State universities and technical colleges want a full-size humanoid robot on two legs, for research on walking and for teaching. At open days it also marches and boxes, so its hands are padded and needn't grip. They buy by joint tender: each robot is tested against the table below, and college technicians repair it with hand tools. Existing machines of adult size are too heavy for two people to lift, and their heavy lower legs make them slow.

The robot comes with a stand that holds it with its feet off the ground while it is shown, serviced or switched off. One person rolls both from room to room. An attendant behind the robot must be able to cut its drives with one blow, while its computer stays on. It works indoors, in dry rooms of 10 to 35 °C.

It is a middle-priced product: cost counts, but after mass and ease of repair. The maker has the usual workshop for machining, sheet metal, welding and printing, and suppliers of castings, forgings, mouldings, extrusions, gears, springs and circuit boards.

| Target or limit | Value |
|---|---|
| Yearly volume | 100 |
| Driven axes | 18 |
| Standing height | 1,400 to 1,800 mm |
| Mass of robot | at most 32 kg |
| Mass with stand | at most 65 kg |
| Each leg below the knee | at most 2.5 kg |
| Payload, arms outstretched | 1 kg at each hand |
| Reach from shoulder | at least 550 mm |
| Crouch held with payload | knees bent 90° |
| Knee speed | at least 10 rad/s |
| Landing on one foot | twice the loaded weight |
| Supply | 36 V, 4 h at a mean of 90 W |
| Stand's footprint | at most 450 mm square |
| Feet above stand, legs straight | at least 20 mm |
| Robot on stand, limbs hanging | stays up on a 10° slope |
| Doorway, on stand | 800 by 2,000 mm |

# The design

**What walking and crouching ask of the joints**

I plan on 28 kg, so 30 kg with payload: 294 N standing and 590 N on landing. Thigh and shin are 360 and 380 mm, with the ankle 50 mm up.

In the crouch the shin leans 40°, which puts the knee 380 x sin 40° = 244 mm ahead of the ankle. About 13 kg rests on each knee, so it holds 13 x 9.81 x 0.244 = 31 N m. A landing with the knee bent 45° has a lever of 141 mm: 590 x 0.141 = 83 N m. On one leg, hip roll holds about 24 kg at 0.11 m, or 26 N m. An outstretched arm needs 6.1 N m for its payload and about 3.5 for itself (1.8 kg at 0.2 m).

**Five axes in a leg, four in an arm**

Eighteen axes could also be six and three. The sixth leg axis would be ankle roll. On a light foot 32 mm wide it could use only 294 x 0.016 = 4.7 N m before the foot tips. Boxing, however, needs an arm that twists. So the leg gets hip yaw, roll and pitch, knee and ankle pitch; the arm gets shoulder pitch and roll, twist and elbow. The price is that the robot balances sideways by its hips and by stepping.

**No motor at or below the knee**

A drive at the knee is the simple answer, but its motor and gears alone weigh 534 g, 360 mm from the hip. A push rod from the hip would keep that mass up, but over 125° between stops its leverage falls to cos 62.5° = 0.46 of its best. Tendons on round pulleys keep their lever, so the knee drive sits at the hip and the ankle drive in the upper thigh.

**Two drives for eighteen axes**

One size throughout would put an 88 mm drum on each elbow. I use two sizes, each an outer-rotor motor with a two-stage planetary set and a crossed roller bearing.

- The large one gives 1.5 x 24 = 36 N m, rated 33 after losses, with an 80 N m peak. It serves hip roll, hip pitch and knee. Through its pulleys the knee gets 39 rated and, with its current limited, 86 peak.
- The small one gives 0.25 x 48 = 12 N m, rated 11, with a 30 N m peak. It serves hip yaw, ankle and arms; in the arms current is limited to 18 N m.

Pivoting on a rubber sole 194 mm long takes about 0.8 x 294 x 0.049 = 11.5 N m of yaw, for a moment only and far below the peak. Each driver board lies under its drive's lid, and its encoder counts turns without power, so no axis is homed.

**Three hip axes through one point**

Yaw stands in the pelvis, roll lies behind the hip, and the pitch and knee drums lie on either side of the leg. A small drive's bearing shouldn't carry a leg, so a second 50 x 66 x 8 crossed roller bearing takes the bending at yaw; three loose pins pass on torque alone.

The roll mount is a cup 22 mm deep, because the leg's bending has to go round the drive. I estimate 220 MPa there in a hard landing with the pitch drive at its peak, still to be tested. That decides for 7075-T6 in the roll mounts, forks and plates of hips and legs; 6061-T6, which yields near 275 MPa, is chosen for pelvis, torso, arms and the legs' cross pieces, whose stresses have still to be worked out.

**Chain, rope and a split drum**

At 86 N m the knee tendon pulls 86 / 0.042 = 2,050 N, against a strength of 7.8 kN. Duplex chain runs over the 71 mm sprocket, where rope would need an anchor and a tighter bend. Then 3.5 mm rope goes round an 84 mm pulley. The sprocket also has a needle bearing on its far side, so the chain pulls between two bearings.

The ankle's 2.4 mm ropes pull 30 / 0.030 = 1,000 N, against 4.4 kN, by way of an idler on the knee shaft. Pretension and the ropes' bending life aren't reckoned yet. The upper rope spans only 225 mm. A 127 mm turnbuckle and 105 mm of travel don't fit there, so the drum is split: its halves are turned against each other to tension the rope, and then clamped. Bending the knee also turns the ankle drum; software corrects for it, and the two movements share the drum's 15 rad/s. Encoders on both joints measure behind the ropes' stretch.

**Plates for limbs and trunk**

Thigh and shin are pairs of milled plates on cross blocks, open for ropes and tools. Two 5 mm laser-cut plates, 74 mm apart, form the trunk, with the battery between them. Covers carry no limb loads. The upper arms are lattice plates round their drives, and the forearms are 32 mm tubes.

**A stand that is mostly floor plate**

Outriggers would trip visitors. A 400 mm square plate, 20 mm thick, weighs 25 kg and puts the common centre of gravity about 520 mm up and ahead of the hip axis. A 10° slope shifts it 520 x tan 10° = 92 mm; the rear castors stand 94 mm behind that axis. The pelvis drops on a coned spigot and is held by one screw.

**Making a hundred a year**

Castings would still need every bearing seat machined, so metal parts are milled, turned, laser-cut or sawn. This asks for inside corners that a cutter can follow, and for seats that must line up to be bored in one set-up. Sixteen different covers wouldn't repay moulds. Large smooth ones are printed in tough resin, and the rest in nylon; all are painted. Motors, gear sets, bearings, chain, ropes, battery, computer and gloves are bought.

**Cables and braking energy**

Two 7 mm and two 5 mm cables pass down a 20 mm bore in the waist. The thicker ones hang in loops behind the hips, and plastic combs on the large drives take their pull. Arm cables part at plugs between drives. Both knees together can return 2 x 86 x 14 = 2.4 kW, which the battery may refuse; a 0.82 ohm resistor takes 45² / 0.82 = 2.5 kW for one second. What the hips return has still to be added. The stop button on the back opens the motor supply only.

**Assembly and service**

Drives are built and tested first. The pelvis goes on the stand, and the roll drives under it. Each leg is built on the bench: the inner plate with the knee drive closes the thigh, then come tendons and covers. Torso, arms, back, deck and head follow. Leg, chest and back covers unscrew with the limbs in place, and the back comes off for battery and fuses; hip caps and waist trim are free only once the torso is lifted off.

**Check against the brief**

- Axes: met, 18.
- Volume: no process needs costly tooling; workshop hours for 100 a year have to be worked out.
- Height: met, 1,597 mm.
- Mass: met by estimate, 28 kg, and 58.5 kg with stand.
- Leg below the knee: under 2 kg by estimate; to be weighed.
- Payload: 9.6 of 11 N m at the shoulder, both estimated; to be held in a test at 35 °C.
- Reach: met, 637 mm.
- Crouch: 31 of 39 N m at the knee by reckoning; its drive's heat in a long hold is to be tested.
- Knee speed: set for 14 rad/s; to be tested under load.
- Landing: not shown; 83 of 86 N m at the knee, at 45° of bend, is close on an estimated mass, and steps must land within 30 / 590 = 51 mm of the ankle's axis. Torque and structure to be tested.
- Supply: 36 x 10 / 90 = 4.0 h by a new battery's rating, with nothing spare for ageing or cold; a larger pack must be fitted in, and tested at 10 °C.
- Footprint: met, 400 mm.
- Feet: met, 27 mm clear when level; toes that droop by more than about 11° touch the plate. If limp feet do so, the post must be longer and the slope reckoned again.
- Slope: to be tested; the margin is small by this cautious reckoning.
- Doorway: met, about 520 by 1,684 mm.
- Rolling: four 35 kg castors carry the 58.5 kg; one person's push over door sills is to be tested.
- Repair: hand tools free whole drives, but not the pressed and glued parts inside; whole drives must be stocked as spares. The hip yaw drives also sit behind a pressed bearing, which needs a puller.
- Cost: not costed; to be priced before release.

Weak spots that stay open until the buyers have been asked: on one foot, the ankle's peak holds the loaded robot only 30 / 294 = 102 mm ahead of its axis, so it can't rise on that foot's toes. The shin twists an estimated 1.5° at 11 N m. On the stand, post and plate shorten the legs' travel.

Three dangers I don't accept. There are no brakes, so the robot goes limp when switched off and can fall on people: off the stand it needs a safety line from an overhead gantry to the torso frame, whose eye has to be worked out. Chain and ropes run unguarded at hip and knee: both places need fixed guards, clear of cables and full bend. On the stand, both legs mustn't be raised at once: a switch at the spigot must limit the hip drives' torque so that even this can't tip it; the limit has to be worked out and tested.

None of these three changes is in the model below, and all three hold up its release. Beyond 1 kg more, a landing would overtax the knee.

design.py (build123d, millimetres) builds the pieces and their assembly, and ends with product, the parts list, where each made piece names the folder of its shop programs. Part 1 of 5:

FILE: design.py
import math
from bisect import bisect
from contextlib import contextmanager
from functools import cache
from itertools import accumulate
from types import SimpleNamespace

from build123d import *


# ---- Skeleton. Trunk heights count from the hip axis; +x is the robot's left, -y its front.
HIP_HEIGHT = 877  # over the floor, on the stand
LEG_X, THIGH, SHIN, ANKLE_HEIGHT = 89, 360, 380, 50
ARM_X, SHOULDER_Z, SHOULDER_TILT, UPPER_ARM = 190, 505, 15, 275
SIDES = {"left": 1, "right": -1}
POSE = {
    "left": dict(hip_yaw=0, hip_roll=-1.5, hip_pitch=5, knee=31, ankle=14, shoulder_pitch=0, shoulder_roll=-0.5, arm_twist=0, elbow=7),
    "right": dict(hip_yaw=0, hip_roll=0.5, hip_pitch=5, knee=36, ankle=19, shoulder_pitch=0, shoulder_roll=0, arm_twist=0, elbow=7),
}
# Range from standing straight, rated and peak N m, rad/s; estimates
# The knee and arm drivers limit their current. Each range is the joint's own: on the stand, post and plate cut the legs' short,
# and an arm must swing out before its glove clears the hip and the thigh, or its elbow the head.
AXES = dict(
    hip_yaw=((-30, 30), 11, 30, 10), hip_roll=((-15, 30), 33, 80, 10), hip_pitch=((-30, 100), 33, 80, 12), knee=((0, 120), 39, 86, 14), ankle=((-40, 40), 11, 30, 12),
    shoulder_pitch=((-60, 160), 11, 18, 6), shoulder_roll=((-2, 110), 11, 18, 6), arm_twist=((-90, 90), 11, 18, 8), elbow=((0, 120), 11, 18, 8),
)
OVERRUN = 2.5  # degrees past each end of a range, where metal meets metal
ENDS = {key: (low - OVERRUN, high + OVERRUN) for key, ((low, high), *_) in AXES.items()}

# ---- Screws and fits
PITCH = {2.5: 0.45, 3: 0.5, 4: 0.7, 5: 0.8, 6: 1, 8: 1.25}
CLEARANCE = {2.5: 2.9, 3: 3.4, 4: 4.5, 5: 5.5, 6: 6.6, 8: 9}
KEY = {2.5: 1.5, 3: 2, 4: 2.5, 5: 3, 6: 4, 8: 5}
CAP_HEAD = {3: 5.5, 4: 7, 5: 8.5, 6: 10, 8: 13}
BUTTON_HEAD = {3: 5.7, 4: 7.6, 5: 9.5, 6: 10.5}
SUNK_HEAD, PILOT = 2.24, 2.3  # ISO 10642 head, in diameters; hole for a 2.9 tapping screw
PRESS, SHAFT_PRESS, SEAT_PRESS, SLIP, DOWEL_PLAY, LEAD_IN = 0.08, 0.02, 0.01, 0.04, 0.02, 0.3  # on the diameter; chamfer
SQUEEZE = 0.15  # a crossed roller's ring stands proud of its seat by this, so that its clamp bears on it at any width within tolerance
BEARINGS = {"685": (5, 11, 5), "688": (8, 16, 5), "6700": (10, 15, 4), "6900": (10, 22, 6), "6902": (15, 28, 7), "6806": (30, 42, 7)}
SEATS = {name: round(outside - SEAT_PRESS, 2) for name, (_, outside, _) in BEARINGS.items()}  # N7
NEEDLE, NEEDLE_RACE = (12, 21, 12), 15  # drawn cup HK 1512 on an inner ring IR 12 x 15 x 12
NEEDLE_SEAT = round(NEEDLE[1] - 3 * SEAT_PRESS, 2)  # R6, as a drawn cup needs in aluminium
THRUST_WASHER, THRUST_PLAY = (15, 24, 1), 0.1  # beside that bearing
BIG_PIN, PIN, SMALL_PIN = (6, 16), (4, 12), (3, 8)  # hardened dowels, ISO 8734: pressed into one piece, a reamed slip fit in the other
IN_LINE, IN_LINE_FAR = 0.025, 0.06  # the position zone of bores and dowel holes that set two bearings on one axis; over the shin's length
REAMED, PRESSED = ({d: round(d + k * DOWEL_PLAY, 2) for d in (3, 4, 6)} for k in (1, -1))

# ---- Flexing cables with thin-wall cores: across the jacket, and across a power core
LEG_CABLE, LEG_CORE = 7, 2.6  # 2 x 2 mm2 and a CAN pair
ARM_CABLE, ARM_CORE = 5, 1.7  # 2 x 0.75 mm2 and a CAN pair
ENCODER_CABLE, LINE_PLUG = 2.5, (15, 7.5, 24)  # 4 x 0.08 mm2; an XT30 (2+2) pair, mated

# ---- Drive modules: z = 0 is the mounting face and the output points to +z
TAIL_X = 4.6  # the cables' pads on a small board
LARGE = SimpleNamespace(
    name="Large", r=44, length=48, web=5, out=6, pilot=68,
    ratio=24,  # 5 x 4.8: sun and ring of 24 and 96 teeth, module 0.5, then of 15 and 57, module 0.8
    mount=(4, 38.5, 6, 0), screws=(5, 18, 6, 0), dowels=(4, 18, 3, 90), thread=11,  # size, circle radius, count, first angle; depth in the carrier
    roller=(50, 66, 8), roller_z=-6.5, gear_r=26, gear_z=(-9, -24), sun=(6.5, 6, 5), bearing="688",  # sun: radius, bore, length
    stator=(28, 36), stack=(-13, -30), bell=(39.6, -37), can_z=(-4, -10), board_z=-41.5, board_r=40.5, lid_r=42.5, lid_screw_r=37.5, lead=(5, 39.9),
    phases=[(x, -16.2) for x in (-21.1, -4.4, 12.2)], phase_d=1.4, phase_hole=2,  # where the motor's wires end on the board
    poles=[(x, 33.2) for x in (-2.75, 2.75)], pole_hole=2.5,  # where the supply's wires do: minus, plus
    notch=(58, 13), cable_end=30.5,  # the lid's opening for the cables: its width, and where it starts
    guide=(36.5, 2, 0.4, 0.05), peg_r=39.5,  # the lead guide's foot: inner radius and thickness; its room to the bell and to the can
    thermal_pad=(45, 10), thermal_pads=[(3.5, -9.3), (2.5, -25.4)],  # size, and middles on the board, clear of the motor's wires
)
SMALL = SimpleNamespace(
    name="Small", r=26, length=50, web=4, out=5, pilot=34,
    ratio=48,  # 6 x 8: sun and ring of 18 and 90 teeth, module 0.4, then of 12 and 84, module 0.45
    mount=(3, 21.5, 4, 45), screws=(4, 8, 3, 90), dowels=(3, 8, 3, 30), thread=8,
    roller=(25, 36, 5), roller_z=-6.5, gear_r=21.5, gear_z=(-9.5, -22.5), sun=(4, 4, 4), bearing="685",
    stator=(8, 18.5), stack=(-27.5, -36.5), bell=(21.2, -39), can_z=(-18, -24.5), board_z=-43.5, board_r=23.2, lid_r=26, lid_screw_r=20.2, lead=(4.5, 21.6),
    phases=[(x, -9.2) for x in (-11.4, -2.4, 6.6)], phase_d=1.3, phase_hole=1.1,  # 1 mm wire in a PTFE sleeve
    poles=[(k * TAIL_X / 2, 19.3) for k in (-3, -1, 1, 3)], pole_hole=2.15,
    notch=(21, 13), cable_end=19,
    guide=(15, 1.5, 0.6, 0.35), peg_r=17,
    thermal_pad=(24, 11), thermal_pads=[(2, -2.4)],
)
CAN_WALL, CAN_END, BOARD, LID_FLOOR, LID_ANGLES, LUG_R = 1.5, 4, 1.6, 1.2, (30, 150, 270), 3  # the cables leave toward +y
CAN_GROOVE, LID_BEVEL = (3, 0.8, 0.6), 1.5  # round a large can: width, depth, and from its board; round a large lid
LEAD_ANGLE, GUIDE_WALL, GUIDE_SIDE = 205, 0.8, 3  # where the phase leads pass from the stator to the board; between them and the bell, and beside them
PEG, PEG_HOLE = (1.5, 1.8), (1.7, 2.5)  # that place a lead guide: across and long
KEY_BAND, KEY_PLAY, KEY_CORNER, KEY_LEAD = 4, 0.25, 1.6, 0.6  # the band in a small can, whose keyway takes the guide
MAGNET, MAGNET_POCKET, MAGNET_SUNK, ROTOR_MAGNET_SUNK, SHAFT_HEAD = (6, 1.5), 6.05, 1, 1.4, 2.2
OUTLET_X, SIGNAL_X, SIGNAL_END = 12.4, 24.4, 26.5  # the sockets of a large board
COMB_R, COMB_W, COMB_ROOM, COMB_THIN_X, COMB_NECK = (50, 56), 64, (48, 7.5), 19.5, 0.7  # the comb that grips its cables: room for their cores; a slot's neck, in diameters
COVER_T, COVER_LAP, COVER_SCREWS, COVER_INSERT = 2, 3, [(-28, 42.5), (28, 42.5)], (3.5, 4)
HUB_FLOOR = 7  # under the heads of a small module's output screws

# ---- Stand
PLATE, PLATE_Y, PLATE_TOP = 400, -70, 60
PLATE_T = 20  # its weight keeps the robot up on a slope of 10 degrees
CASTOR_AT, CASTOR_HOLES, CASTOR_WHEEL = (172, 164), (33, 46), 30
POST_D, POST_WALL, POST_Y, POST_TOP = 60, 3, 22, -70
NECK_D, SPIGOT_D, SPIGOT_L, SPIGOT_CONE, STAND_SCREW_Z = 34, 26, 34, (6, 9), 94  # the cone's lead and length

# ---- Pelvis
PELVIS_X, PELVIS_Y, PELVIS_Z = 126, 38, (88, 120)
BARREL_R, BARREL_Y, BARREL_Z, BRIDGE = 33, -19, (80, 136), (58, 131)
YAW_FACE, YAW_ROLLER, RETAINER_T = 110.5, (50, 66, 8), 3
RETAINER_SCREWS = [(-26.5, 26.5), (26.5, 26.5), (-16, -33.5), (16, -33.5)]
YAW_DRIVER, YAW_PINS, YAW_FLOAT = (47, 6), (PIN[0], 18, 3, 90), (0.1, 0.5)  # the coupling's disc and pins; their play across and along
WING_BOLTS, WING_T, WING_PAD = [(95, 110), (63, 95)], 5, 3
CAP_X, CAP_Y, CAP_TOP, CAP_SCREWS = (-28, 34), 31, 162, [(25, 21), (25, -21)]
WAIST_Y, WAIST_TOP, WAIST_D, WAIST_BORE = -5, 172, (61, 40), 20
WAIST_SCREWS, PELVIS_WAY = (15.8, (37, 143, 233, 307)), (16, 17)  # radius and angles; the cables' slot between the rear two, wide and deep
BRIDGE_SCREWS = [(x, y) for x in (-51, 51) for y in (-18, 8)]

# ---- Hip links, from the hip centre, x outward
YAW_ARM_Z, YAW_ARM_W, YAW_SCREWS = (68, 84), 54, (5, 18, 6, 0)
ROLL_FACE, ROLL_HEAD, ROLL_HEAD_SCREWS = 87, 22, [(x, y) for x in (-10, 10) for y in (87, 99)]  # between the roll stop's pins
ROLL_HEAD_PINS = [(-18, 93), (18, 93)]
FORK_T, FORK_H, FORK_EDGE, FORK_EAR, FORK_SCREW, FORK_PIN = 15, 56, 36, 10, 9.5, 21.5

# ---- End stops: the radii on which their pins and bosses stand
STOP_R = dict(hip_yaw=43, hip_roll=52.5, hip_pitch=56, knee=40, ankle=25, shoulder_pitch=30, shoulder_roll=18, arm_twist=21, elbow=18)
STOP_BOSS, STOP_ROOM, FINGER_W, CAM_T, CAM_FLANK, PIN_SUNK, TWIST_SLOT = 8, 0.5, 10, 3.2, 27, 8, 2.2

# ---- Thigh and shin: x outward from the leg's middle, distances down from the upper joint
NECK_X, NECK_PAD, NECK_W, SPAR_X, JOG, JOG_COVE, HORN_T = 10.5, 5, 60, (20, 28), (56, 76), 4, 7.5
ANKLE_DRIVE_AT, ANKLE_FACE_X, MOUNT_POST, MOUNT_SCREW_Y = 135, 1, (35, 50), 10
THIGH_SPACER_AT, SHIN_SPACERS_AT = 262, (95, 200, 305)
SHIN_SPACER_W, SHIN_SPACER_SPAN = 12, 28  # across, and between its two screws
SHIN_X, SHIN_HEAD, SHIN_EDGE, FOOT_WEB = (12, 19), 28, [(27, -7), (19, -62)], 6
CHAIN_PITCH, CHAIN_ROLLER, CHAIN_ROW, CHAIN_INSIDE, CHAIN_PLATE, CHAIN_W = 8, 5, 5.64, 3, (7.1, 0.8), 14.3  # ISO 606 05B-2
TEETH, TOOTH_W, TOOTH_TIP = 28, 2.6, 2
SPROCKET_R = CHAIN_PITCH / 2 / math.sin(math.pi / TEETH)
KNEE_R, KNEE_ROPE, ANKLE_R, ANKLE_ROPE, ROPE_X = 42, 3.5, 30, 2.4, (9.4, 5.6)  # pitch radii; planes of the upper and lower ankle rope
KNEE_STOP, ANKLE_STOP = (5.8, 10), (4.4, 8)  # sleeves swaged on the ropes, across and long
KNEE_BUCKLE, ANKLE_BUCKLE = (6, 10, 50, 6.4, 40), (5, 8, 50, 5.4, 28)  # turnbuckles: thread; barrel and swaged end, across and long
BUCKLE_TAKE_UP, ANKLE_BUCKLE_AT, CHAIN_YOKE = 8, 170, (6, 12, 15)  # thread that stands out of each end; below the knee
DRUM_T, DRUM_SCREWS, DRUM_TAKE_UP, DRUM_PIN = 4.5, (4, 23, 6, 30), 10, (3.4, 25.5)  # each half of the ankle drum; degrees each way; hole and radius
JOURNAL_BOSS, FLANGE_BORE = (25, 3.3), 26  # round the knee sprocket's needle bearing, which reaches into the pitch drive's flange
KNEE_STOP_AHEAD, IDLER_STOP_AHEAD = 45, 60  # degrees forward of straight down in the straight leg, so that they stay in the wrap
CHAIN_ENDS = (11, 8)  # free links behind and in front of the sprocket; bending the knee draws in the rear ones
KNEE_SCREWS, ANKLE_SCREWS, ENCODER_SCREWS = (5, 20, 4, 45), (4, 13, 4, 45), [(-7, 20), (7, 20)]
END_SCREW, END_SCREW_FREE = 20, 8  # in the knee's and the ankle's shaft: its length, and how far in the thread starts
FOOT_W, TOE, HEEL, SOLE_T, INSTEP_W = 32, 156, 54, 4, 22
INSTEP, INSTEP_SCREW = [(-38, -17), (-92, -38)], (5, 32)  # the slope's ends; its screw, outward and down the slope

# ---- Covers. Rows: distance along the link, half width, front, back
WALL, SEAM, BOSS_D, BOSS_FLOOR, OVAL = 2.2, 0.3, 9.6, 3, 2.2
THIGH_ROWS = [(53, 46, -50, 40), (64, 52, -58, 45), (82, 57, -66, 51), (108, 60, -71, 55), (158, 59, -69, 56), (212, 54, -63, 53), (262, 47, -56, 49), (306, 41, -50, 46)]
THIGH_VEE, COLLAR_EDGE, THIGH_HEM = 158, (75, 106), (272, 304)  # edges: at the front, at the side
COLLAR_SCREW, SHELL_SCREWS = (18, 67), [(29, 112), (15, 281)]  # from the middle, down
COLLAR_WAY, CHAIN_WAY = (41, 16, 34), (86, 42)  # where the cables pass the thigh's collar, and the chain's turnbuckles
ARMPIT_Z, GROMMET = 436, (ARM_CABLE, 8, 11)  # where an arm's cable leaves the torso
LEG_CLIP, SHIN_CLIP, CLIP_BASE = (76, 108), (12, 55), 1.5  # on the pelvis's back and on the shin
GUARD_ROWS = [(-56, 40, -41, 44), (-30, 42, -52, 50), (0, 42.5, -57, 52), (34, 41.5, -52, 50), (63, 37.5, -44, 46)]
GUARD_R, GUARD_SLOT, GUARD_SCREWS = 54, (61, 35, 22), [(12, 40), (0, 52)]  # slot: width, floor, corner; screws: forward, down
GUARD_RIM, GUARD_BEVEL = (6, -51, 25), (74, 48, 14)  # the slot's rim: thickness, front, lean; its bevel: widths outside and inside, depth
SHIN_ROWS = [(64, 36.5, -43, 44), (100, 36, -43, 53), (195, 31, -42, 48), (290, 26.6, -40, 41), (406, 26.2, -40, 40)]
SHIN_SCREWS_AT = (120, 280)
HEAD_ROWS = [(527, 58, -56, 58), (538, 55, -53, 55), (552, 47, -47, 48), (569, 44, -46, 46), (585, 45, -52, 47), (599, 49, -69, 51), (627, 64, -88, 67),
             (665, 79, -95, 90), (718, 85, -97, 101), (756, 79, -85, 97), (785, 62, -60, 80), (800, 40, -33, 56), (806, 18, -6, 30), (807, 7, 5, 19)]
VISOR_W, VISOR_Z, VISOR_SUNK, VISOR_BEVEL, HEAD_SCREWS_Z = 112, (682, 728), 6, (10, 18), (572, 660)  # the bevel: all round, and below
NECK_FOOT = [(527, 58, -56, 58), (537, 58, -56, 58), (550, 49, -49, 50)]  # the band and the cone that the neck stands on
GLOVE_ROWS = [(226, 27, -28, 28), (240, 32, -34, 34), (270, 36, -43, 42), (305, 37, -48, 46), (332, 34, -45, 43), (351, 24, -33, 31), (360, 11, -15, 14), (362, 4, -5, 5)]
THUMB_ROWS = [(236, 4, 8, 16), (250, 13, -8, 22), (280, 22, -20, 26), (310, 26, -26, 28), (334, 20, -20, 22), (346, 9, -8, 10), (348, 3, -2, 4)]
CUFF_D, CUFF_AT, CORE_L, CORE_KNOB = 60, (180, 231), 90, (40, 28)
PLEATS, PLEATS_AT, PLEAT = range(-115, 0, 22), (6, 320), (2, 8, 28)  # angles; where they meet; width, and from where to where they run

# ---- Torso facets, each through three corners on the left side
CHEST_Y, BACK_Y, GRILLE_Z, RING_D = -103, 88, 395, (108, 101)
HEXAGON = [(54, 456), (79, 413), (34, 334)]
HEX_TOP, HEX_SIDE, HEX_LOW = [(x, CHEST_Y, z) for x, z in HEXAGON]
COLLARBONE, ARMPIT, RIB, WAIST = (103, -52, 535), (146, -48, 473), (148, -28, 444), (114, -43, 350)
BELLY_TOP, BELLY_LOW, FLANK_LOW = (38, -98, 319), (43, -82, 206), (103, -36, 203)
TRIM_TOP, TRIM_LOW = (63, -68, 190), (42, -48, 163)
DECK_RIDGE, DECK_FLOOR, FLANK_AT = (81, 560), 526, 54
DECK_SEAM = [(42, 494), (73, 540), (103, 535), (160, 531)]
BACK_SEAM = [(58, 514), *DECK_SEAM[1:]]
BELLY_SEAM = [(40, 319), (58, 312), (114, 350), (160, 381)]
TRIM_SEAM = [(43, 206), (63, 190), (104, 203), (160, 221)]
BEZEL_T, BEZEL_SCREWS, VANES = 9, [(-47, 444), (47, 444), (-66, 412), (66, 412)], 20

# ---- Torso frame
FRAME_Y, FRAME_T, BASE_BLOCK, NECK_BLOCK = 37, 5, (92, 22), (48, 500, 520)
BASE_WAY = (13, 11, -6.5)  # the cables' groove under the battery: wide, deep, and its middle
BASE_SCREWS, NECK_SCREWS = [(x, 181) for x in (-36, -18, 18, 36)], [(-17, 510), (17, 510)]
MOUNT_AT, MOUNT_T, MOUNT_H, MOUNT_SCREW = 61, 12, 58, 18  # along the shoulder axis from the roll axis
DECK_LUG, DECK_TOP_BOSS = 14, 13
FRAME_SPACERS = [(-62, 365), (62, 365)]
DECK_SCREWS, CHEST_SCREWS, BELLY_SCREWS = [(-30, 510), (30, 510)], [(-77, 528), (77, 528)], [(x, z) for x in (-32, 32) for z in (212, 311)]
DECK_BOSS, CHEST_BOSS, TAB_Y, TAB_SCREWS = 15, 11, -94, [(-8, 326), (8, 326)]
BACK_SCREWS, TRIM_SCREWS = [(-76, 505), (76, 505), (-64, 303), (64, 303), (-62, 212), (62, 212)], [(-30, -17), (30, -17)]
BACK_HOLE = 3.8  # wide for M3: the back's screws stand far apart, and a print shrinks unevenly
BATTERY, BATTERY_SCREWS, BAY_TOP = (96, 70, 152), [(x, z) for x in (-57, 57) for z in (235, 330)], 384
COMPUTER, COMPUTER_Z, COMPUTER_SCREWS = (96, 26, 82), 261, [(x, z) for x in (-54, 54) for z in (232, 284)]
FAN, FAN_T, FAN_HOLES = 92, 25, 82.5
SENSOR_Z, SENSOR_SCREWS = 204, 36
RESISTOR, RESISTOR_Z, RESISTOR_HOLES, RESISTOR_BODY, RESISTOR_FOOT, RESISTOR_STUDS = (65, 47.5, 24), 470, (35, 37), 27, 3.5, 88
POWER_BOARD, POWER_Z, POWER_HOLES, POWER_GAP, FUSE_AT = (124, 72), 424, (116, 64), 6, (0, -10.1)
STOP_AT, SWITCH_AT, JACK_AT, NETWORK_AT = (0, 486), (-36, 486), (36, 486), (-16, 356)
STOP_PAD, STOP_RIB = 5, (19, 14)  # thickness; ribs above and below the button, and their depth
NECK_POST, NECK_POST_SCREW, SKULL_FLOOR = (30, 10, 155), 8, 4

# ---- Arms, from the shoulder roll axis
ARM_GAP, ARM_PLATE, ARM_END_R, ARM_W = SMALL.length + 1, SMALL.web, 27, 49  # the module's lid stands clear of the idle plate
IDLE_LIP, IDLE_RECESS = (13.6, 0.8), 24  # behind the idle bearing, and round it in the cheek
ARM_SPACER_D, ARM_SPACER_SUNK = 10, 1.2  # each end sits in a bored seat, which sets the idle bearing in line with the module
ARM_SPACER_SEAT = ARM_SPACER_D + DOWEL_PLAY
CHEEK_X = ARM_GAP / 2 + SMALL.out
CHEEK_T, CHEEK_R, YOKE_AT, YOKE_W, YOKE_SCREW, YOKE_PIN = 4, 24, (35, 47), 32, 6, 12.5
TWIST_FACE, TWIST_BASE_T, TWIST_SCREW, SHOULDER_SPACER_AT = 98, 10, 20, 38
TRUSS_TOP, TRUSS_BLOCK_T, TRUSS_SCREW, ELBOW_SPACER_AT = 109, 10, 16, 44
TUBE_D, TUBE_WALL, TUBE_AT, TUBE_SCREWS_AT = 32, 2, (57, 235), (70, 218)
TORSO_PLUG, SHOULDER_PLUG, TRUSS_PLUG = (13, 10), (15, 34), 182  # the plugs that part an arm's cable: between corners so far from drive and grommet; outward of the roll axis and below it; below it
WRAP_T, UPPER_WRAP, LOWER_WRAP, WRAP_WAYS = 2, (33, 107), (111, 235), (42, 141)  # where the cable enters each wrap


# ======== Modelling helpers

def facing(at, z, x):
    """A place with its z and x axes."""
    return Location(Plane(origin=at, x_dir=x, z_dir=z))


def flank(way, x, y=0, z=0):
    """A place at x whose z axis points sideways (way: 1 or -1) and whose y axis points up."""
    return facing((x, y, z), (way, 0, 0), (0, way, 0))


def front(way, y, x=0, z=0):
    """A place at y whose z axis points to the back (1) or the front (-1) and whose y axis points up."""
    return facing((x, y, z), (0, way, 0), (-way, 0, 0))


def shoulder_axis(s, at=0):
    """A place on the shoulder pitch axis, at inward of the roll axis; z points outward and y up."""
    return Pos(s * ARM_X, 0, SHOULDER_Z) * Rot(0, -s * SHOULDER_TILT, 0) * flank(s, -s * at)


FLIP = Rot(0, 180, 0)


def polar(r, angle):
    return r * math.cos(math.radians(angle)), r * math.sin(math.radians(angle))


def angle_of(side, radius):
    """The angle at which a point on that radius lies so far to the side."""
    return math.degrees(math.asin(side / radius))


def circle_of(pattern, z=0):
    """The places of a bolt circle."""
    _, r, count, first = pattern
    return [Pos(*polar(r, first + 360 * k / count), z) for k in range(count)]


def both(points):
    """Half an outline and its mirror image about x = 0."""
    return [*points, *((-x, y) for x, y in reversed(points) if x)]


def outline(points, radius=0):
    """A polygon with rounded corners."""
    area = sum(a[0] * b[1] - b[0] * a[1] for a, b in zip(points, [*points[1:], points[0]]))
    with BuildSketch(mode=Mode.PRIVATE) as sketch:
        with BuildLine():
            Polyline(*(points if area > 0 else points[::-1]), close=True)
        make_face()
        if radius:
            fillet(sketch.vertices(), radius)
    return sketch.sketch


def blend(sketch, corner, radius=7.5):
    """Rounds an inside corner and its mirror images for the cutter."""
    fillet(sketch.vertices().filter_by(lambda v: math.dist((abs(v.X), abs(v.Y)), corner) < 0.1), radius)


def section_of(points, lead=LEAD_IN):
    """The half section (r, z) of a round piece, with a lead-in on each square outside corner."""
    corners = [Vector(p) for p in points]
    turn = math.copysign(1, sum(a.cross(b).Z for a, b in zip(corners, corners[1:] + corners[:1])))
    broken = []
    for a, b, c in zip(corners[-1:] + corners, corners, corners[1:] + corners[:1]):
        into, out = b - a, c - b
        if lead and b.X and min(into.length, out.length) > 2.5 * lead and turn * into.normalized().cross(out.normalized()).Z > 0.99:
            broken += [b - into.normalized() * lead, b + out.normalized() * lead]
        else:
            broken.append(b)
    return Face(Wire.make_polygon([(p.X, 0, p.Y) for p in broken]))


def ring(r0, r1, z0, z1):
    return [(r0, z0), (r1, z0), (r1, z1), (r0, z1)]


def cutter(points):
    return Solid.revolve(section_of(points, 0), 360, Axis.Z)


@cache
def plain(d, depth):
    """Hole cutters start on the face at z = 0 and point to -z, as their screws do."""
    return cutter(ring(0, d / 2, 0, -depth))


@cache
def seat(d, depth):
    return cutter([(0, 0), (d / 2 + LEAD_IN, 0), (d / 2, -LEAD_IN), (d / 2, -depth), (0, -depth)])


@cache
def tapped(d, reach):
    """A blind thread for a screw that goes in by reach, with the tap's run-out and the drill's point."""
    core, thread = (d - PITCH[d]) / 2, reach + 1.6 * PITCH[d]
    drilled = thread + 1.6 * PITCH[d]
    return cutter([(0, 0), (d / 2, 0), (d / 2, -thread), (core, -thread), (core, -drilled), (0, -drilled - core * math.tan(math.radians(20)))])


@cache
def pin_hole(d, depth, slip=False):
    """A blind reamed hole for a dowel that is pressed in, or slips in, by depth."""
    r, core = (REAMED if slip else PRESSED)[d] / 2, (d - 0.15) / 2
    return cutter([(0, 0), (r, 0), (r, -depth), (core, -depth), (core, -depth - 1), (0, -depth - 1 - core * math.tan(math.radians(20)))])


@cache
def blind(d, depth):
    """A drilled hole that ends in the drill's point."""
    return cutter([(0, 0), (d / 2, 0), (d / 2, -depth), (0, -depth - d / 2 * math.tan(math.radians(20)))])


def stop_slot(r, d, first, last):
    """The slot whose ends a pin on the radius r meets at the angles first and last; it has room at its sides."""
    short = math.degrees(STOP_ROOM / r)
    with BuildSketch(mode=Mode.PRIVATE) as sketch:
        with BuildLine(mode=Mode.PRIVATE) as middle:
            CenterArc((0, 0), r, first + short, last - first - 2 * short)
        SlotArc(middle.line.edge(), d + 2 * STOP_ROOM)
    return sketch.sketch


def horned(r, half_width, reach):
    """A round head with a horn that points to +y, for a stop pin to meet."""
    with BuildSketch(mode=Mode.PRIVATE) as sketch:
        Circle(r)
        RectangleRounded(2 * half_width, reach, 2, align=(Align.CENTER, Align.MIN))
        blend(sketch, (half_width, math.sqrt(r**2 - half_width**2)))
    return sketch.sketch


def passage(d, depth):
    return plain(CLEARANCE[d], depth)


@cache
def sunk(d, depth):
    head, r = SUNK_HEAD * d / 2, CLEARANCE[d] / 2
    return cutter([(0, 0), (head, 0), (r, r - head), (r, -depth), (0, -depth)])


@cache
def counterbored(d, depth, floor):
    head, r = CAP_HEAD[d] / 2 + 0.5, CLEARANCE[d] / 2
    return cutter([(0, 0), (head, 0), (head, floor - depth), (r, floor - depth), (r, -depth), (0, -depth)])


def holes(tool, *places):
    add([place * tool for place in places], mode=Mode.SUBTRACT)


def output_holes(m, z, depth, screw):
    """The screw and dowel holes that meet a module's output flange; z is the side of the heads."""
    holes(screw, *(z * at for at in circle_of(m.screws)))
    holes(plain(REAMED[m.dowels[0]], depth), *(z * at for at in circle_of(m.dowels)))


def mount_holes(m, face, depth=None):
    """Pilot and screw holes for a module whose mounting face is the place face."""
    depth = depth or m.web
    if m is LARGE:
        holes(seat(m.pilot, m.roller_z + m.roller[2]), face * FLIP)
        holes(plain(m.roller[1] - 5, depth), face * FLIP)
    else:
        holes(seat(m.pilot, depth), face * FLIP)
    holes(sunk(m.mount[0], depth), *(face * at for at in circle_of(m.mount, depth)))


def even(rows, count):
    """Rows at even steps, on curves that pass through the given ones and never overshoot them."""
    steps = [math.hypot(b[0] - a[0], max(abs(v - u) for u, v in zip(a[1:], b[1:]))) for a, b in zip(rows, rows[1:])]
    rates = [[(v - u) / h for u, v in zip(a, b)] for a, b, h in zip(rows, rows[1:], steps)]
    slopes = [rates[0], *([2 * p * q / (p + q) if p * q > 0 else 0 for p, q in zip(a, b)] for a, b in zip(rates, rates[1:])), rates[-1]]
    starts, out = [0, *accumulate(steps)], []
    for i in range(count):
        s = i * starts[-1] / (count - 1)
        k = min(bisect(starts, s), len(steps)) - 1
        t, h = (s - starts[k]) / steps[k], steps[k]
        out.append([(1 + 2 * t) * (1 - t) ** 2 * a + t * (1 - t) ** 2 * h * p + t * t * (3 - 2 * t) * b + t * t * (t - 1) * h * q for a, b, p, q in zip(rows[k], rows[k + 1], slopes[k], slopes[k + 1])])
    return out


def oval(z, w, y0, y1, n=OVAL):
    """A closed section, w to each side and y0 to y1 deep; n: 2 an ellipse, 3 full."""
    turns = [(k + 0.5) * math.pi / 10 for k in range(20)]
    full = lambda v: math.copysign(abs(v) ** (2 / n), v)
    return Wire([Edge.make_spline([(w * full(math.sin(t)), (y0 + y1) / 2 + (y1 - y0) / 2 * full(math.cos(t)), z) for t in turns], periodic=True, parameters=list(range(21)))])


def keel(z, w, y0, y1):
    """A thigh section: round behind, with a ridge in front."""
    half = [(0.45 * w, 0.87 * y0), (0.82 * w, 0.6 * y0), (w, 0.1 * y0), (0.92 * w, 0.45 * y1), (0.58 * w, 0.85 * y1)]
    points = [(0, y0), *half, (0, y1), *((-x, y) for x, y in reversed(half)), (0, y0)]
    return Wire([Edge.make_spline([(x, y, z) for x, y in points], parameters=list(range(len(points))))])


def faceted(z, w, y0, y1):
    """A shin section: flat sides and two front facets."""
    return (Pos(0, 0, z) * outline(both([(0, y0), (0.72 * w, y0 + 0.22 * w), (w, 0.45 * y0), (w, 0.45 * y1), (0.5 * w, y1)]), 4)).face().outer_wire()


def skin(rows, shape, wall=0.0, way=-1, count=14, closed=False):
    """A smooth solid through rows, down (-1) or up the z axis. With wall, the room inside it, which runs past open ends."""
    if wall:
        slope = lambda k, i: (rows[min(k + 1, len(rows) - 1)][i] - rows[max(k - 1, 0)][i]) / (rows[min(k + 1, len(rows) - 1)][0] - rows[max(k - 1, 0)][0])
        rows = [[r[0], *(r[i] + wall * math.hypot(1, slope(k, i)) * sign for i, sign in ((1, -1), (2, 1), (3, -1)))] for k, r in enumerate(rows[:-1] if closed else rows)]
        rows[0][0] -= 1
        rows[-1][0] += -wall / 2 if closed else 1
    return Solid.make_loft([shape(way * r[0], *r[1:]) for r in even(rows, count)])


def prism(plane, points, reach=400, radius=0):
    """An outline on a plane, drawn out to both sides."""
    face = (plane.offset(-reach / 2) * outline(points, radius)).face()
    return Solid.extrude(face, plane.z_dir * reach)


def standoffs(body, places, d=3, floor=BOSS_FLOOR):
    """Screw bosses that rise along z from their places to a cover's skin, with their holes."""
    within = [body & (at * FLIP * plain(BOSS_D + 1.5 * (d - 3), 90)) for at in places]
    add([solid for shape in within for solid in shape.solids()])
    holes(counterbored(d, 90, floor), *(at * Pos(0, 0, 90) for at in places))


# ======== Drive modules: the large and the small one are built alike

def rotor_bearing(m):
    """Bore radius, seat radius, width, and the z of the pair's rear face."""
    bore, _, width = BEARINGS[m.bearing]
    return bore / 2, SEATS[m.bearing] / 2, width, m.gear_z[1] - 2 * width


def lead_way(m):
    """The width that three phase leads take side by side."""
    return 3.4 * m.phase_d


def guide_pegs(m):
    """Two pegs place a lead guide. A small one stands on the shield, and its third peg clocks that to the body."""
    side = (lead_way(m) + GUIDE_SIDE) / 2
    spots = [(m.peg_r, -side), (m.peg_r, side), *[((m.gear_r + m.r - CAN_WALL) / 2, side)] * (m is SMALL)]
    return [Pos(*polar(r, angle_of(y, r)), m.can_z[1]) * FLIP for r, y in spots]


def make_large_body():
    """Front flange and cup: the gear set lies inside the cup and the stator is bonded round it.
    The output bearing's seat runs on into the pilot, which centres the module in its link; the mount screws pull that bearing against the link."""
    m = LARGE
    _, seat_r, _, rear = rotor_bearing(m)
    (step, back), (gear_front, gear_back) = m.can_z, m.gear_z
    spigot, cup, roller = m.r - CAN_WALL + PRESS / 2, m.stator[0] - SLIP / 2, (m.roller[1] - SEAT_PRESS) / 2
    pilot, nose = (m.pilot - DOWEL_PLAY) / 2, m.roller_z + m.roller[2] - SQUEEZE
    with BuildPart() as p:
        revolve(section_of([
            (roller, nose), (pilot, nose), (pilot, -SQUEEZE), (m.r, -SQUEEZE), (m.r, step), (spigot, step), (spigot, back), (30.5, back), (30.5, m.stack[0]), (cup, m.stack[0]),
            (cup, gear_back - 3), (seat_r + 2.5, gear_back - 3), (seat_r + 2.5, rear - 1), (seat_r - 1, rear - 1), (seat_r - 1, rear), (seat_r, rear),
            (seat_r, gear_back), (m.gear_r, gear_back), (m.gear_r, gear_front), (28, gear_front), (28, m.roller_z - 0.8), (30.5, m.roller_z - 0.8), (30.5, m.roller_z), (roller, m.roller_z),
        ]), Axis.Z)
        holes(plain(m.mount[0], -back), *circle_of(m.mount))
        holes(blind(*PEG_HOLE), *(Rot(0, 0, LEAD_ANGLE) * at for at in guide_pegs(m)))
    return p.part


def make_small_body():
    """Gear housing, bored from behind for the output bearing, the gear set and the shield. The ring gear is bonded while it is pressed on the bearing."""
    m = SMALL
    (step, back), spigot, pilot, lip = m.can_z, m.r - CAN_WALL + PRESS / 2, (m.pilot - DOWEL_PLAY) / 2, m.roller_z + m.roller[2]
    roller, floor = (m.roller[1] - SEAT_PRESS) / 2, m.gear_z[0] + SQUEEZE
    with BuildPart() as p:
        revolve(section_of([
            (15.5, 1.5), (pilot, 1.5), (pilot, 0), (m.r, 0), (m.r, step), (spigot, step), (spigot, back), (m.gear_r, back),
            (m.gear_r, floor), (roller, floor), (roller, lip), (15.5, lip),
        ]), Axis.Z)
        holes(tapped(m.mount[0], 6), *circle_of(m.mount))
        holes(blind(*PEG_HOLE), Rot(0, 0, LEAD_ANGLE) * guide_pegs(m)[2])
    return p.part


def make_small_shield():
    """Closes the gear case, and carries the rotor bearings and the stator."""
    m = SMALL
    _, seat_r, _, rear = rotor_bearing(m)
    face, rim, hub = m.gear_z[1], m.gear_r - SLIP / 2, m.stator[0] - SLIP / 2
    with BuildPart() as p:
        revolve(section_of([
            (seat_r, face), (rim, face), (rim, m.can_z[1]), (hub + 1.5, m.can_z[1]), (hub + 1.5, m.stack[0]), (hub, m.stack[0]),
            (hub, rear - 1), (seat_r - 0.9, rear - 1), (seat_r - 0.9, rear), (seat_r, rear),
        ]), Axis.Z)
        holes(plain(*PEG_HOLE), *(Rot(0, 0, LEAD_ANGLE) * at for at in guide_pegs(m)[:2]))
    return p.part


def lid_screws(m, z):
    return [Pos(*polar(m.lid_screw_r, a), z) * FLIP for a in LID_ANGLES]


def board_room(m, leads=False):
    """The room on both sides of a driver board. Only three lugs touch the board, where it has no copper."""
    with BuildSketch(mode=Mode.PRIVATE) as room:
        Circle(m.board_r + 0.3)
        with Locations(*(Rot(0, 0, a) * Pos(m.lid_screw_r + 5, 0) for a in LID_ANGLES)):
            SlotCenterToCenter(10, 2 * LUG_R, mode=Mode.SUBTRACT)
        fillet(room.vertices().filter_by(lambda v: abs(v.Y) > 1 and math.hypot(v.X, v.Y) > m.board_r), 2.2)
        if leads and m is LARGE:
            with Locations(Rot(0, 0, LEAD_ANGLE) * Pos(m.lid_r - 0.3, 0)):
                RectangleRounded(10, 9, 2.2, align=(Align.MAX, Align.CENTER))
    return room.sketch


def can_blank(m):
    inside, end, ledge, wall = m.r - CAN_WALL, m.board_z - BOARD, m.lid_screw_r - LUG_R - 0.5, m.board_z + CAN_END
    (width, depth, clear), band = CAN_GROOVE, m.bell[0] + m.guide[2]
    groove = [(m.r, m.board_z + clear + width), (m.r - depth, m.board_z + clear + width), (m.r - depth, m.board_z + clear), (m.r, m.board_z + clear)]
    edge = [*groove, (m.r, end + m.r - m.lid_r), (m.lid_r, end)] if m is LARGE else [(m.r, end)]
    bore = [(inside, wall)] if m is LARGE else [(band, wall), (band, wall + KEY_BAND), (inside, wall + KEY_BAND)]
    with BuildPart() as p:
        revolve(section_of([(inside, m.can_z[0]), (m.r, m.can_z[0]), *edge, (m.board_r + 0.3, end), (m.board_r + 0.3, m.board_z), (ledge, m.board_z), (ledge, wall), *bore], LEAD_IN * (m is SMALL)), Axis.Z)
        if m is LARGE:
            chamfer(p.edges().group_by(Axis.Z)[-1], LEAD_IN)
    return p.part


def guide_plan(m, play=0):
    """What a lead guide takes up, seen along the axis; with play, the keyway for it."""
    outer = m.r - CAN_WALL - m.guide[3] + play
    with BuildSketch(mode=Mode.PRIVATE) as plan:
        Circle(outer)
        Rectangle(m.r, lead_way(m) + 2 * (GUIDE_SIDE + play), align=(Align.MIN, Align.CENTER), mode=Mode.INTERSECT)
        fillet(plan.vertices().filter_by(lambda v: v.X > 1 and abs(v.Y) > 1), KEY_CORNER - KEY_PLAY + play)
    return plan.sketch


def can(m):
    """The shell round the rotor; its end ring is milled away to three lugs, which carry the board.
    A small can's keyway has taken the lead guide before its press fit begins, and so brings the board's notch over the leads."""
    wall = m.board_z + CAN_END
    with BuildPart() as p:
        add(can_blank(m))
        extrude(Pos(0, 0, wall + LEAD_IN) * board_room(m, leads=True), -LEAD_IN - CAN_END - BOARD, mode=Mode.SUBTRACT)
        if m is SMALL:
            extrude(Pos(0, 0, wall + KEY_BAND) * Rot(0, 0, LEAD_ANGLE) * guide_plan(m, KEY_PLAY), -KEY_BAND - CAN_END - BOARD, mode=Mode.SUBTRACT)
        holes(plain(2.5, CAN_END), *lid_screws(m, m.board_z))
    return p.part


def lead_guide(m):
    """A channel along +x for the phase leads, which are bonded in it before the bell goes on; the can closes it.
    A small one's sides run on to the board as the can's key"""
    (foot, thick, gap, _), top, past = m.guide, m.can_z[1], m.board_z + CAN_END + 0.2
    inner, low, half = m.bell[0] + gap, past if m is LARGE else m.board_z + 0.4, lead_way(m) / 2 + GUIDE_SIDE
    with BuildPart() as p:
        extrude(Pos(0, 0, top) * guide_plan(m), low - top)
        revolve(section_of([(foot, top), (m.r, top), (m.r, low), (inner, low), (inner, top - thick), (foot, top - thick)], 0), Axis.Z, mode=Mode.INTERSECT)
        way = prism(Plane.XY, [(m.stator[1] - 2, -lead_way(m) / 2), (m.r, -lead_way(m) / 2), (m.r, lead_way(m) / 2), (m.stator[1] - 2, lead_way(m) / 2)])
        add(way - cutter(ring(0, inner + GUIDE_WALL, top - 4, past)), mode=Mode.SUBTRACT)
        if m is SMALL:
            add(prism(Plane.YZ, both([(half + 1, top + 1), (half + 1, low + KEY_LEAD + 1), (half - KEY_LEAD - 1, low - 1)])), mode=Mode.INTERSECT)
        add([at * plain(*PEG) for at in guide_pegs(m)])
    return p.part


def lid(m):
    """Its notch takes the cables: a small lid's is potted, and a large one's is shut by the comb and the socket cover."""
    rim, (width, start) = m.board_z - BOARD, m.notch
    height = m.length + rim
    with BuildPart() as p:
        with BuildSketch(Plane.XY.offset(rim)):
            Circle(m.lid_r)
        extrude(amount=-height)
        if m is LARGE:
            chamfer(p.edges().group_by(Axis.Z)[0], LID_BEVEL)
        extrude(Pos(0, 0, rim) * board_room(m), LID_FLOOR - height, mode=Mode.SUBTRACT)
        with BuildSketch(Plane.XY.offset(rim)), Locations((0, start)):
            RectangleRounded(width, m.r, 2.2, align=(Align.CENTER, Align.MIN))
        extrude(amount=-height, mode=Mode.SUBTRACT)
        holes(sunk(2.5, height), *lid_screws(m, -m.length))
    return p.part


def flange(m):
    """Squeezes the output bearing's inner ring against the planet carrier's shoulder."""
    back, centre = m.roller_z + m.roller[2], FLANGE_BORE / 2 if m is LARGE else 0
    with BuildPart() as p:
        revolve(section_of(ring(centre, m.roller[0] / 2 + 2.2, back, m.out)), Axis.Z)
        output_holes(m, Pos(0, 0, m.out), m.out - back, passage(m.screws[0], m.out - back))
    return p.part


def rotor_shaft(m):
    """Pressed through the bell and both bearings, and then the sun on to it; knurls carry the torque. The encoder magnet sits in its head, so its steel is not magnetic."""
    bore, _, _, rear = rotor_bearing(m)
    under, tip, pocket, tight = m.bell[1], (m.sun[1] + SHAFT_PRESS) / 2, MAGNET_POCKET / 2, bore + SHAFT_PRESS / 2
    end, nose = under - SHAFT_HEAD, m.gear_z[1] + m.sun[2] - 0.2
    with BuildPart() as p:
        revolve(section_of([
            (0, nose), (tip, nose), (tip, m.gear_z[1] - 0.4), (bore, m.gear_z[1] - 0.4), (bore, rear - 0.5), (tight, rear - 0.6), (tight, under),
            (4.8, under), (4.8, end), (pocket, end), (pocket, end + ROTOR_MAGNET_SUNK), (0, end + ROTOR_MAGNET_SUNK),
        ], 0.2), Axis.Z)
    return p.part


def driver_board(m):
    with BuildPart() as p:
        with BuildSketch():
            Circle(m.board_r)
            with Locations(*(polar(m.lid_screw_r, a) for a in LID_ANGLES)):
                Circle(2.7 / 2, mode=Mode.SUBTRACT)
            with Locations(polar(m.lead[1], 180 - LEAD_ANGLE)):
                Circle(m.lead[0] / 2, mode=Mode.SUBTRACT)
            with Locations(*m.phases):
                Circle(m.phase_hole / 2, mode=Mode.SUBTRACT)
            with Locations(*m.poles):
                Circle(m.pole_hole / 2, mode=Mode.SUBTRACT)
        extrude(amount=BOARD)
    return p.part


COMB_SLOTS = {**{k * OUTLET_X: LEG_CABLE for k in (-1, 0, 1)}, **{k * COMB_THIN_X: ENCODER_CABLE for k in (-1, 1)}}


def comb_slot(x):
    """A cable's place in the comb, at its outer end; z points along the cable."""
    return front(1, COMB_R[1], x, COMB_SLOTS[x] / 2 - LARGE.length)


def make_cable_comb():
    """Bonded to a large can, it walls in the lid's notch and the cables' cores. Their jackets are pushed into its slots, which take their pull"""
    m, (inner, outer), (width, depth) = LARGE, COMB_R, COMB_ROOM
    face, rim, lid_r = -m.length, m.board_z - BOARD, m.lid_r + 0.2
    with BuildPart() as p:
        revolve(section_of([
            (m.r + 0.05, m.board_z + 10), (outer, m.board_z + 10), (outer, face), (lid_r - LID_BEVEL, face), (lid_r, face + LID_BEVEL), (lid_r, rim), (m.r + 0.05, rim + m.r - lid_r),
        ], 0), Axis.Z)
        Box(COMB_W, outer + 1, 3 * m.length, align=(Align.CENTER, Align.MIN, Align.CENTER), mode=Mode.INTERSECT)
        with BuildSketch(Plane.XY.offset(face)):
            Circle(inner)
            Rectangle(width, 2 * outer, mode=Mode.INTERSECT)
        extrude(amount=depth, mode=Mode.SUBTRACT)
        for x, d in COMB_SLOTS.items():
            holes(plain(d, 14), comb_slot(x))
            with Locations(comb_slot(x)):
                Box(COMB_NECK * d, d, 14, align=(Align.CENTER, Align.MAX, Align.MAX), mode=Mode.SUBTRACT)
        holes(plain(COVER_INSERT[0] - 0.2, COVER_INSERT[1] + 2), *(Pos(x, y, face) * FLIP for x, y in COVER_SCREWS))  # the inserts are melted in
    return p.part


def make_socket_cover():
    """Laps a large lid and shuts its notch and the comb, once the cables are plugged in; z = 0 is the lid's face"""
    width, start = LARGE.notch
    with BuildPart() as p:
        with BuildSketch() as plan:
            Circle(COMB_R[1])
            with Locations((0, start - COVER_LAP)):
                Rectangle(COMB_W, COMB_R[1], align=(Align.CENTER, Align.MIN), mode=Mode.INTERSECT)
            fillet(plan.vertices().filter_by(lambda v: abs(v.X) > 1), 2)
        extrude(amount=COVER_T)
        with BuildSketch(), Locations((0, start)):  # over the power sockets and their plugs
            RectangleRounded(COMB_ROOM[0] - 4, LARGE.lid_r - start, 5.5, align=(Align.CENTER, Align.MIN))
        extrude(amount=COVER_T - LID_FLOOR, mode=Mode.SUBTRACT)
        holes(sunk(2.5, COVER_T), *(Pos(x, y, COVER_T) for x, y in COVER_SCREWS))
    return p.part


def make_lid_potting():
    """Fills a small lid's notch, over the pads and round the soldered cables"""
    m, (width, start) = SMALL, SMALL.notch
    with BuildPart() as p:
        with BuildSketch(Plane.XY.offset(-m.length)):
            Circle(m.lid_r)
            with Locations((0, start)):
                RectangleRounded(width, m.r, 2.2, align=(Align.CENTER, Align.MIN), mode=Mode.INTERSECT)
        extrude(amount=m.length + m.board_z - BOARD)
    return p.part


def make_large_can(): return can(LARGE)
def make_small_can(): return can(SMALL)
def make_large_lead_guide(): return lead_guide(LARGE)
def make_small_lead_guide(): return lead_guide(SMALL)
def make_large_lid(): return lid(LARGE)
def make_small_lid(): return lid(SMALL)
def make_large_flange(): return flange(LARGE)
def make_small_flange(): return flange(SMALL)
def make_large_rotor_shaft(): return rotor_shaft(LARGE)

def make_small_rotor_shaft(): return rotor_shaft(SMALL)
def make_large_driver_board(): return driver_board(LARGE)
def make_small_driver_board(): return driver_board(SMALL)


# ======== Bought parts of the modules, and bearings

def revolved(points, lead=0):
    with BuildPart() as p:
        revolve(section_of(points, lead), Axis.Z)
    return p.part


def make_stator(m):
    (inner, outer), (top, low) = m.stator, m.stack
    coil, turn = inner + 3, 2.2 if m is LARGE else 1.2
    return revolved([(inner, top), (coil, top), (coil, top + turn), (outer - 1, top + turn), (outer, top), (outer, low), (outer - 1, low - turn), (coil, low - turn), (coil, low), (inner, low)])


def make_thermal_pad(m):
    """Carries a driver's heat into the lid, which squeezes it on to the board and its parts; z = 0 is the board's face."""
    with BuildPart() as p:
        Box(*m.thermal_pad, m.length + m.board_z - BOARD - LID_FLOOR, align=(Align.CENTER, Align.CENTER, Align.MIN))
    return p.part


def make_rotor(m):
    """Magnets in a steel bell, whose hub bears on the rear bearing."""
    bore, _, _, rear = rotor_bearing(m)
    (outer, back), inner, hub = m.bell, m.stator[1] + 0.4, bore * 1.3
    return revolved([(inner, m.stack[0]), (outer, m.stack[0]), (outer, back), (bore, back), (bore, rear), (hub, rear), (hub, back + 1), (inner, back + 1)])


def make_ring_gear(m):
    (top, back), outer, thrust = m.gear_z, m.gear_r - SLIP / 2, rotor_bearing(m)[1] - 0.9
    nose = [(m.gear_r - 2, top)] if m is LARGE else [(m.gear_r - 2, top - 1), (16.4, top - 1), (16.4, m.roller_z), (17.8, m.roller_z), (17.8, top)]
    return revolved([*nose, (outer, top), (outer, back), (thrust, back), (thrust, back + 0.8), (m.gear_r - 2, back + 0.8)], LEAD_IN)


def carrier_face(m):
    return m.roller_z + m.roller[2] - SQUEEZE


def carrier_threads(m):
    d = m.screws[0]
    return [{"male": False, "d": d, "pitch": PITCH[d], "from": list(at.position), "to": list(at.position - (0, 0, m.thread))} for at in circle_of(m.screws, carrier_face(m))]


def make_carrier(m):
    """The output carrier, with the envelope of both stages' planets. Its journal lies in the output bearing, and has the tapped holes and three dowels."""
    face, journal, cage, back = carrier_face(m), m.roller[0] / 2, m.gear_r - 2.3, m.gear_z[1] + 1.2
    step, sun, over_sun = m.gear_z[0] + (0.6 if m is LARGE else -1.5), m.sun[0] + 0.3, m.gear_z[1] + m.sun[2] + 0.4
    with BuildPart() as p:
        revolve(section_of([(0, face), (journal, face), (journal, m.roller_z), (journal + 2, m.roller_z), (journal + 2, step), (cage, step), (cage, back), (sun, back), (sun, over_sun), (0, over_sun)], 0), Axis.Z)
        holes(plain(m.screws[0], m.thread), *circle_of(m.screws, face))
        with Locations(*circle_of(m.dowels, face)):
            Cylinder(m.dowels[0] / 2, m.out + m.web - 0.5 - face, align=(Align.CENTER, Align.CENTER, Align.MIN))
    return p.part


def make_sun(m):
    (r, bore, length), back, hub = m.sun, m.gear_z[1], rotor_bearing(m)[0] * 1.3
    return revolved([(bore / 2, back), (hub, back), (hub, back + 0.6), (r, back + 1), (r, back + length), (bore / 2, back + length)])


def make_ring(size, outer):
    """One ring of a bearing (bore, outside, width), standing on z = 0."""
    bore, outside, width = size
    split_at = (bore + 0.325 * (outside - bore)) / 2 if size in BEARINGS.values() else (bore + outside) / 4 - 0.4
    if outer:
        race = outside / 2 - (split_at - bore / 2)
        return revolved([(race, 0), (outside / 2, 0), (outside / 2, width), (race, width), (race, width - 0.3), (split_at + 0.05, width - 0.3), (split_at + 0.05, 0.3), (race, 0.3)], 0.2)
    return revolved(ring(bore / 2, split_at, 0, width), 0.2)


def make_needle_ring(outer):
    """The drawn cup with its needles, or the inner ring, standing on z = 0."""
    bore, outside, width = NEEDLE
    return revolved(ring(NEEDLE_RACE / 2 + 0.02, outside / 2, 0, width) if outer else ring(bore / 2, NEEDLE_RACE / 2, 0, width), LEAD_IN)


def make_hex_screw(d, length, across, height):
    """ISO 4017; the origin is on the face that bears."""
    with BuildPart() as p:
        with BuildSketch():
            RegularPolygon(across / 2, 6, major_radius=False)
        extrude(amount=height)
        revolve(section_of([(0, 0), (d / 2, 0), (d / 2, 0.1 * d - length), (0.4 * d, -length), (0, -length)], 0), Axis.Z)
    return p.part


def make_screw(kind, d, length):
    """ISO 4762, ISO 7380, ISO 10642 or a tapping screw; the origin is on the face that bears, or flush with the work."""
    r = d / 2
    head, top, key = {
        "Cap": lambda: ([(r, 0), (CAP_HEAD[d] / 2, 0), (CAP_HEAD[d] / 2, d)], d, KEY[d] * 1.25),
        "Button": lambda: ([(r, 0), (BUTTON_HEAD[d] / 2, 0), (BUTTON_HEAD[d] / 2, 0.1 * d), (0.75 * d, 0.36 * d), (0.42 * d, 0.55 * d)], 0.55 * d, KEY[d]),
        "Countersunk": lambda: ([(r, r - SUNK_HEAD * r), (SUNK_HEAD * r, 0)], 0, KEY[d]),
        "Tapping": lambda: ([(r, 0), (2.75, 0), (2.75, 1.3), (1.8, 2.4)], 2.4, 2),
    }[kind]()
    with BuildPart() as p:
        revolve(section_of([(0, -length), (0.8 * r, -length), (r, 0.1 * d - length), *head, (0, top)], 0), Axis.Z)
        with BuildSketch(Plane.XY.offset(top)):
            RegularPolygon(key / 2, 6, major_radius=False)
        extrude(amount=-0.4 * d, mode=Mode.SUBTRACT)
    return p.part


def make_dowel(d, length):
    return revolved(ring(0, d / 2, 0, length), 0.1 * d)


def make_nut(d, across, height, collar=0):
    with BuildPart() as p:
        with BuildSketch():
            RegularPolygon(across / 2, 6, major_radius=False)
            Circle(d / 2, mode=Mode.SUBTRACT)
        extrude(amount=height)
        if collar:  # round the nylon insert
            revolve(section_of([(d / 2, height), (0.47 * across, height), (0.4 * across, height + collar), (d / 2, height + collar)], 0), Axis.Z)
    return p.part


# ======== Stand

def castor_holes():
    """Each castor's centre, with its two screwed and its two empty holes."""
    dx, dy = (v / 2 for v in CASTOR_HOLES)
    for x in (-CASTOR_AT[0], CASTOR_AT[0]):
        for way in (-1, 1):
            y = way * CASTOR_AT[1]
            yield (x, y), [(x + k * dx, y + k * way * dy) for k in (-1, 1)], [(x + k * dx, y - k * way * dy) for k in (-1, 1)]


def make_stand_plate():
    with BuildPart() as p:
        with BuildSketch():
            RectangleRounded(PLATE, PLATE, 3)
            with Locations(*(at for _, used, spare in castor_holes() for at in used + spare)):
                Circle(CLEARANCE[6] / 2, mode=Mode.SUBTRACT)
            with Locations((0, POST_Y - PLATE_Y)):  # vents the post
                Circle(6, mode=Mode.SUBTRACT)
        extrude(amount=PLATE_T)
    return p.part


POST_LENGTH = HIP_HEIGHT + POST_TOP - PLATE_TOP


def make_stand_post():
    return revolved(ring(POST_D / 2 - POST_WALL, POST_D / 2, 0, POST_LENGTH))


def make_stand_neck():
    """Plugs the post, slims down between the hip drums and ends in the spigot that carries the pelvis; a cone leads it in."""
    plug, shoulder, pin = POST_D / 2 - POST_WALL - 0.2, BARREL_Z[0], (SPIGOT_D - 0.2) / 2
    tip, (lead, cone) = shoulder + SPIGOT_L, SPIGOT_CONE
    with BuildPart() as p:
        revolve(section_of([
            (0, POST_TOP - 12), (plug, POST_TOP - 12), (plug, POST_TOP), (POST_D / 2, POST_TOP), (POST_D / 2, POST_TOP + 6), (NECK_D / 2, POST_TOP + 18),
            (NECK_D / 2, shoulder), (pin, shoulder), (pin, tip - cone), (pin - lead, tip), (0, tip),
        ], 1), Axis.Z)
        holes(tapped(6, 14), front(1, pin, 0, STAND_SCREW_Z))
    return p.part


CASTOR_DROP = PLATE_TOP - PLATE_T - CASTOR_WHEEL / 2


def make_castor_fork():
    with BuildPart() as p:
        with BuildSketch():
            RectangleRounded(CASTOR_HOLES[0] + 14, CASTOR_HOLES[1] + 14, 5)
            with GridLocations(*CASTOR_HOLES, 2, 2):
                Circle(CLEARANCE[6] / 2, mode=Mode.SUBTRACT)
        extrude(amount=-2)
        add(Pos(0, 0, -2) * plain(30, 5))
        add(prism(Plane.YZ, [(-10, -6), (10, -6), (7, -CASTOR_DROP - 6), (-7, -CASTOR_DROP - 6)], 21))
        add(Pos(0, 0, -8.5) * prism(Plane.YZ, both([(20, 0), (20, -40)]), 17), mode=Mode.SUBTRACT)
        add(flank(1, 10, 0, -CASTOR_DROP) * plain(6, 20))
    return p.part


def make_castor_wheel():
    return revolved(ring(3.05, CASTOR_WHEEL / 2, -8, 8), 1)


# ======== Pelvis

def hip_spots(s, spots, z):
    return [Pos(s * (LEG_X + x), y, z) for x, y in spots]


def waist_screws(z):
    radius, angles = WAIST_SCREWS
    return [Pos(*polar(radius, angle), z) for angle in angles]


def yaw_face(s):
    """The yaw module hangs output down, with its cable toward the waist."""
    return facing((s * LEG_X, 0, YAW_FACE), (0, 0, -1), (0, -s, 0))


STAND_BOSS, HUB_RECESS = 22, 2 * SMALL.screws[1] + 9
YAW_SEAT, YAW_LOW = round(YAW_ROLLER[1] - SEAT_PRESS, 2), PELVIS_Z[0] - SQUEEZE  # the big bearing's seat, and its lower face
YAW_HUB = YAW_FACE - SMALL.out - YAW_DRIVER[1] - YAW_FLOAT[1] - PELVIS_Z[0]


def make_pelvis():
    low, top = PELVIS_Z
    with BuildPart() as p:
        with BuildSketch(Plane.XY.offset(BARREL_Z[0])) as plan:
            RectangleRounded(2 * PELVIS_X, 2 * PELVIS_Y, 12)
            with Locations((0, BARREL_Y)):
                Circle(BARREL_R)
            with Locations((0, POST_Y)):
                RectangleRounded(2 * STAND_BOSS + 12, 2 * STAND_BOSS, 6)
            fillet(plan.vertices().filter_by(lambda v: abs(abs(v.Y) - PELVIS_Y) < 0.01 and abs(v.X) < 30 and v.Y < 0), 7.5)
            add(outline(both([(38, PELVIS_Y - 1), (38, PELVIS_Y), (26, POST_Y + STAND_BOSS)])))
            blend(plan, (38, PELVIS_Y))
        extrude(amount=BARREL_Z[1] - BARREL_Z[0])
        with BuildSketch(Plane.XY.offset(BRIDGE[1])):  # the barrel stands proud of the bridge
            Rectangle(300, 120)
            add(barrel_plan(WAIST_Y), mode=Mode.SUBTRACT)
        extrude(amount=10, mode=Mode.SUBTRACT)
        with BuildSketch(Plane.XY.offset(low)):
            Rectangle(300, 120)
            add(barrel_plan(POST_Y - 8), mode=Mode.SUBTRACT)
        extrude(amount=-10, mode=Mode.SUBTRACT)
        with BuildSketch(Plane.XY.offset(top)), GridLocations(2 * BRIDGE[0] + 80, 0, 2, 1):
            Rectangle(80, 120)
        extrude(amount=20, mode=Mode.SUBTRACT)
        with BuildSketch(Plane.XY.offset(BARREL_Z[0])):  # lightening
            with Locations((0, BARREL_Y - 4)):
                Circle(24)
            with GridLocations(87, 0, 2, 1):
                RectangleRounded(16, 62, 7.5)
        extrude(amount=36, mode=Mode.SUBTRACT)
        holes(seat(SPIGOT_D, SPIGOT_L + 1), Pos(0, POST_Y, BARREL_Z[0]) * FLIP)
        holes(passage(6, 10), front(1, POST_Y + STAND_BOSS, 0, STAND_SCREW_Z))
        waist = Pos(0, WAIST_Y, BARREL_Z[1])
        holes(seat(WAIST_BORE + 3, PELVIS_WAY[1]), waist)
        with BuildSketch(Plane.XY.offset(BARREL_Z[1])), Locations((0, WAIST_Y + 30)):  # way for the leg cables side by side and the yaw cables over them
            Rectangle(PELVIS_WAY[0], 60)
        extrude(amount=-PELVIS_WAY[1], mode=Mode.SUBTRACT)
        holes(tapped(5, 9), *(waist * at for at in waist_screws(0)))
        holes(tapped(4, 6), *(Pos(x, y, BRIDGE[1]) for x, y in BRIDGE_SCREWS))
        for s in (-1, 1):
            below = Pos(s * LEG_X, 0, low) * FLIP
            holes(seat(YAW_SEAT, YAW_ROLLER[2] - SQUEEZE), below)
            holes(plain(YAW_ROLLER[1] - 4, YAW_HUB + YAW_FLOAT[1]), below)
            holes(plain(2 * SMALL.r + 3.4, YAW_FACE - SMALL.web - low), below)
            holes(plain(2 * SMALL.r + 0.4, top - YAW_FACE), Pos(s * LEG_X, 0, top))
            mount_holes(SMALL, yaw_face(s))
            holes(tapped(3, 7), *(at * FLIP for at in hip_spots(s, RETAINER_SCREWS, low)), *hip_spots(s, CAP_SCREWS, top))
            holes(tapped(5, 8), *(front(-1, -PELVIS_Y, s * x, z) for x, z in WING_BOLTS))
    return p.part


def barrel_plan(reach):
    with BuildSketch(mode=Mode.PRIVATE) as sketch, Locations((0, (BARREL_Y + reach) / 2)):
        SlotCenterToCenter(reach - BARREL_Y, 2 * BARREL_R, rotation=90)
    return sketch.sketch
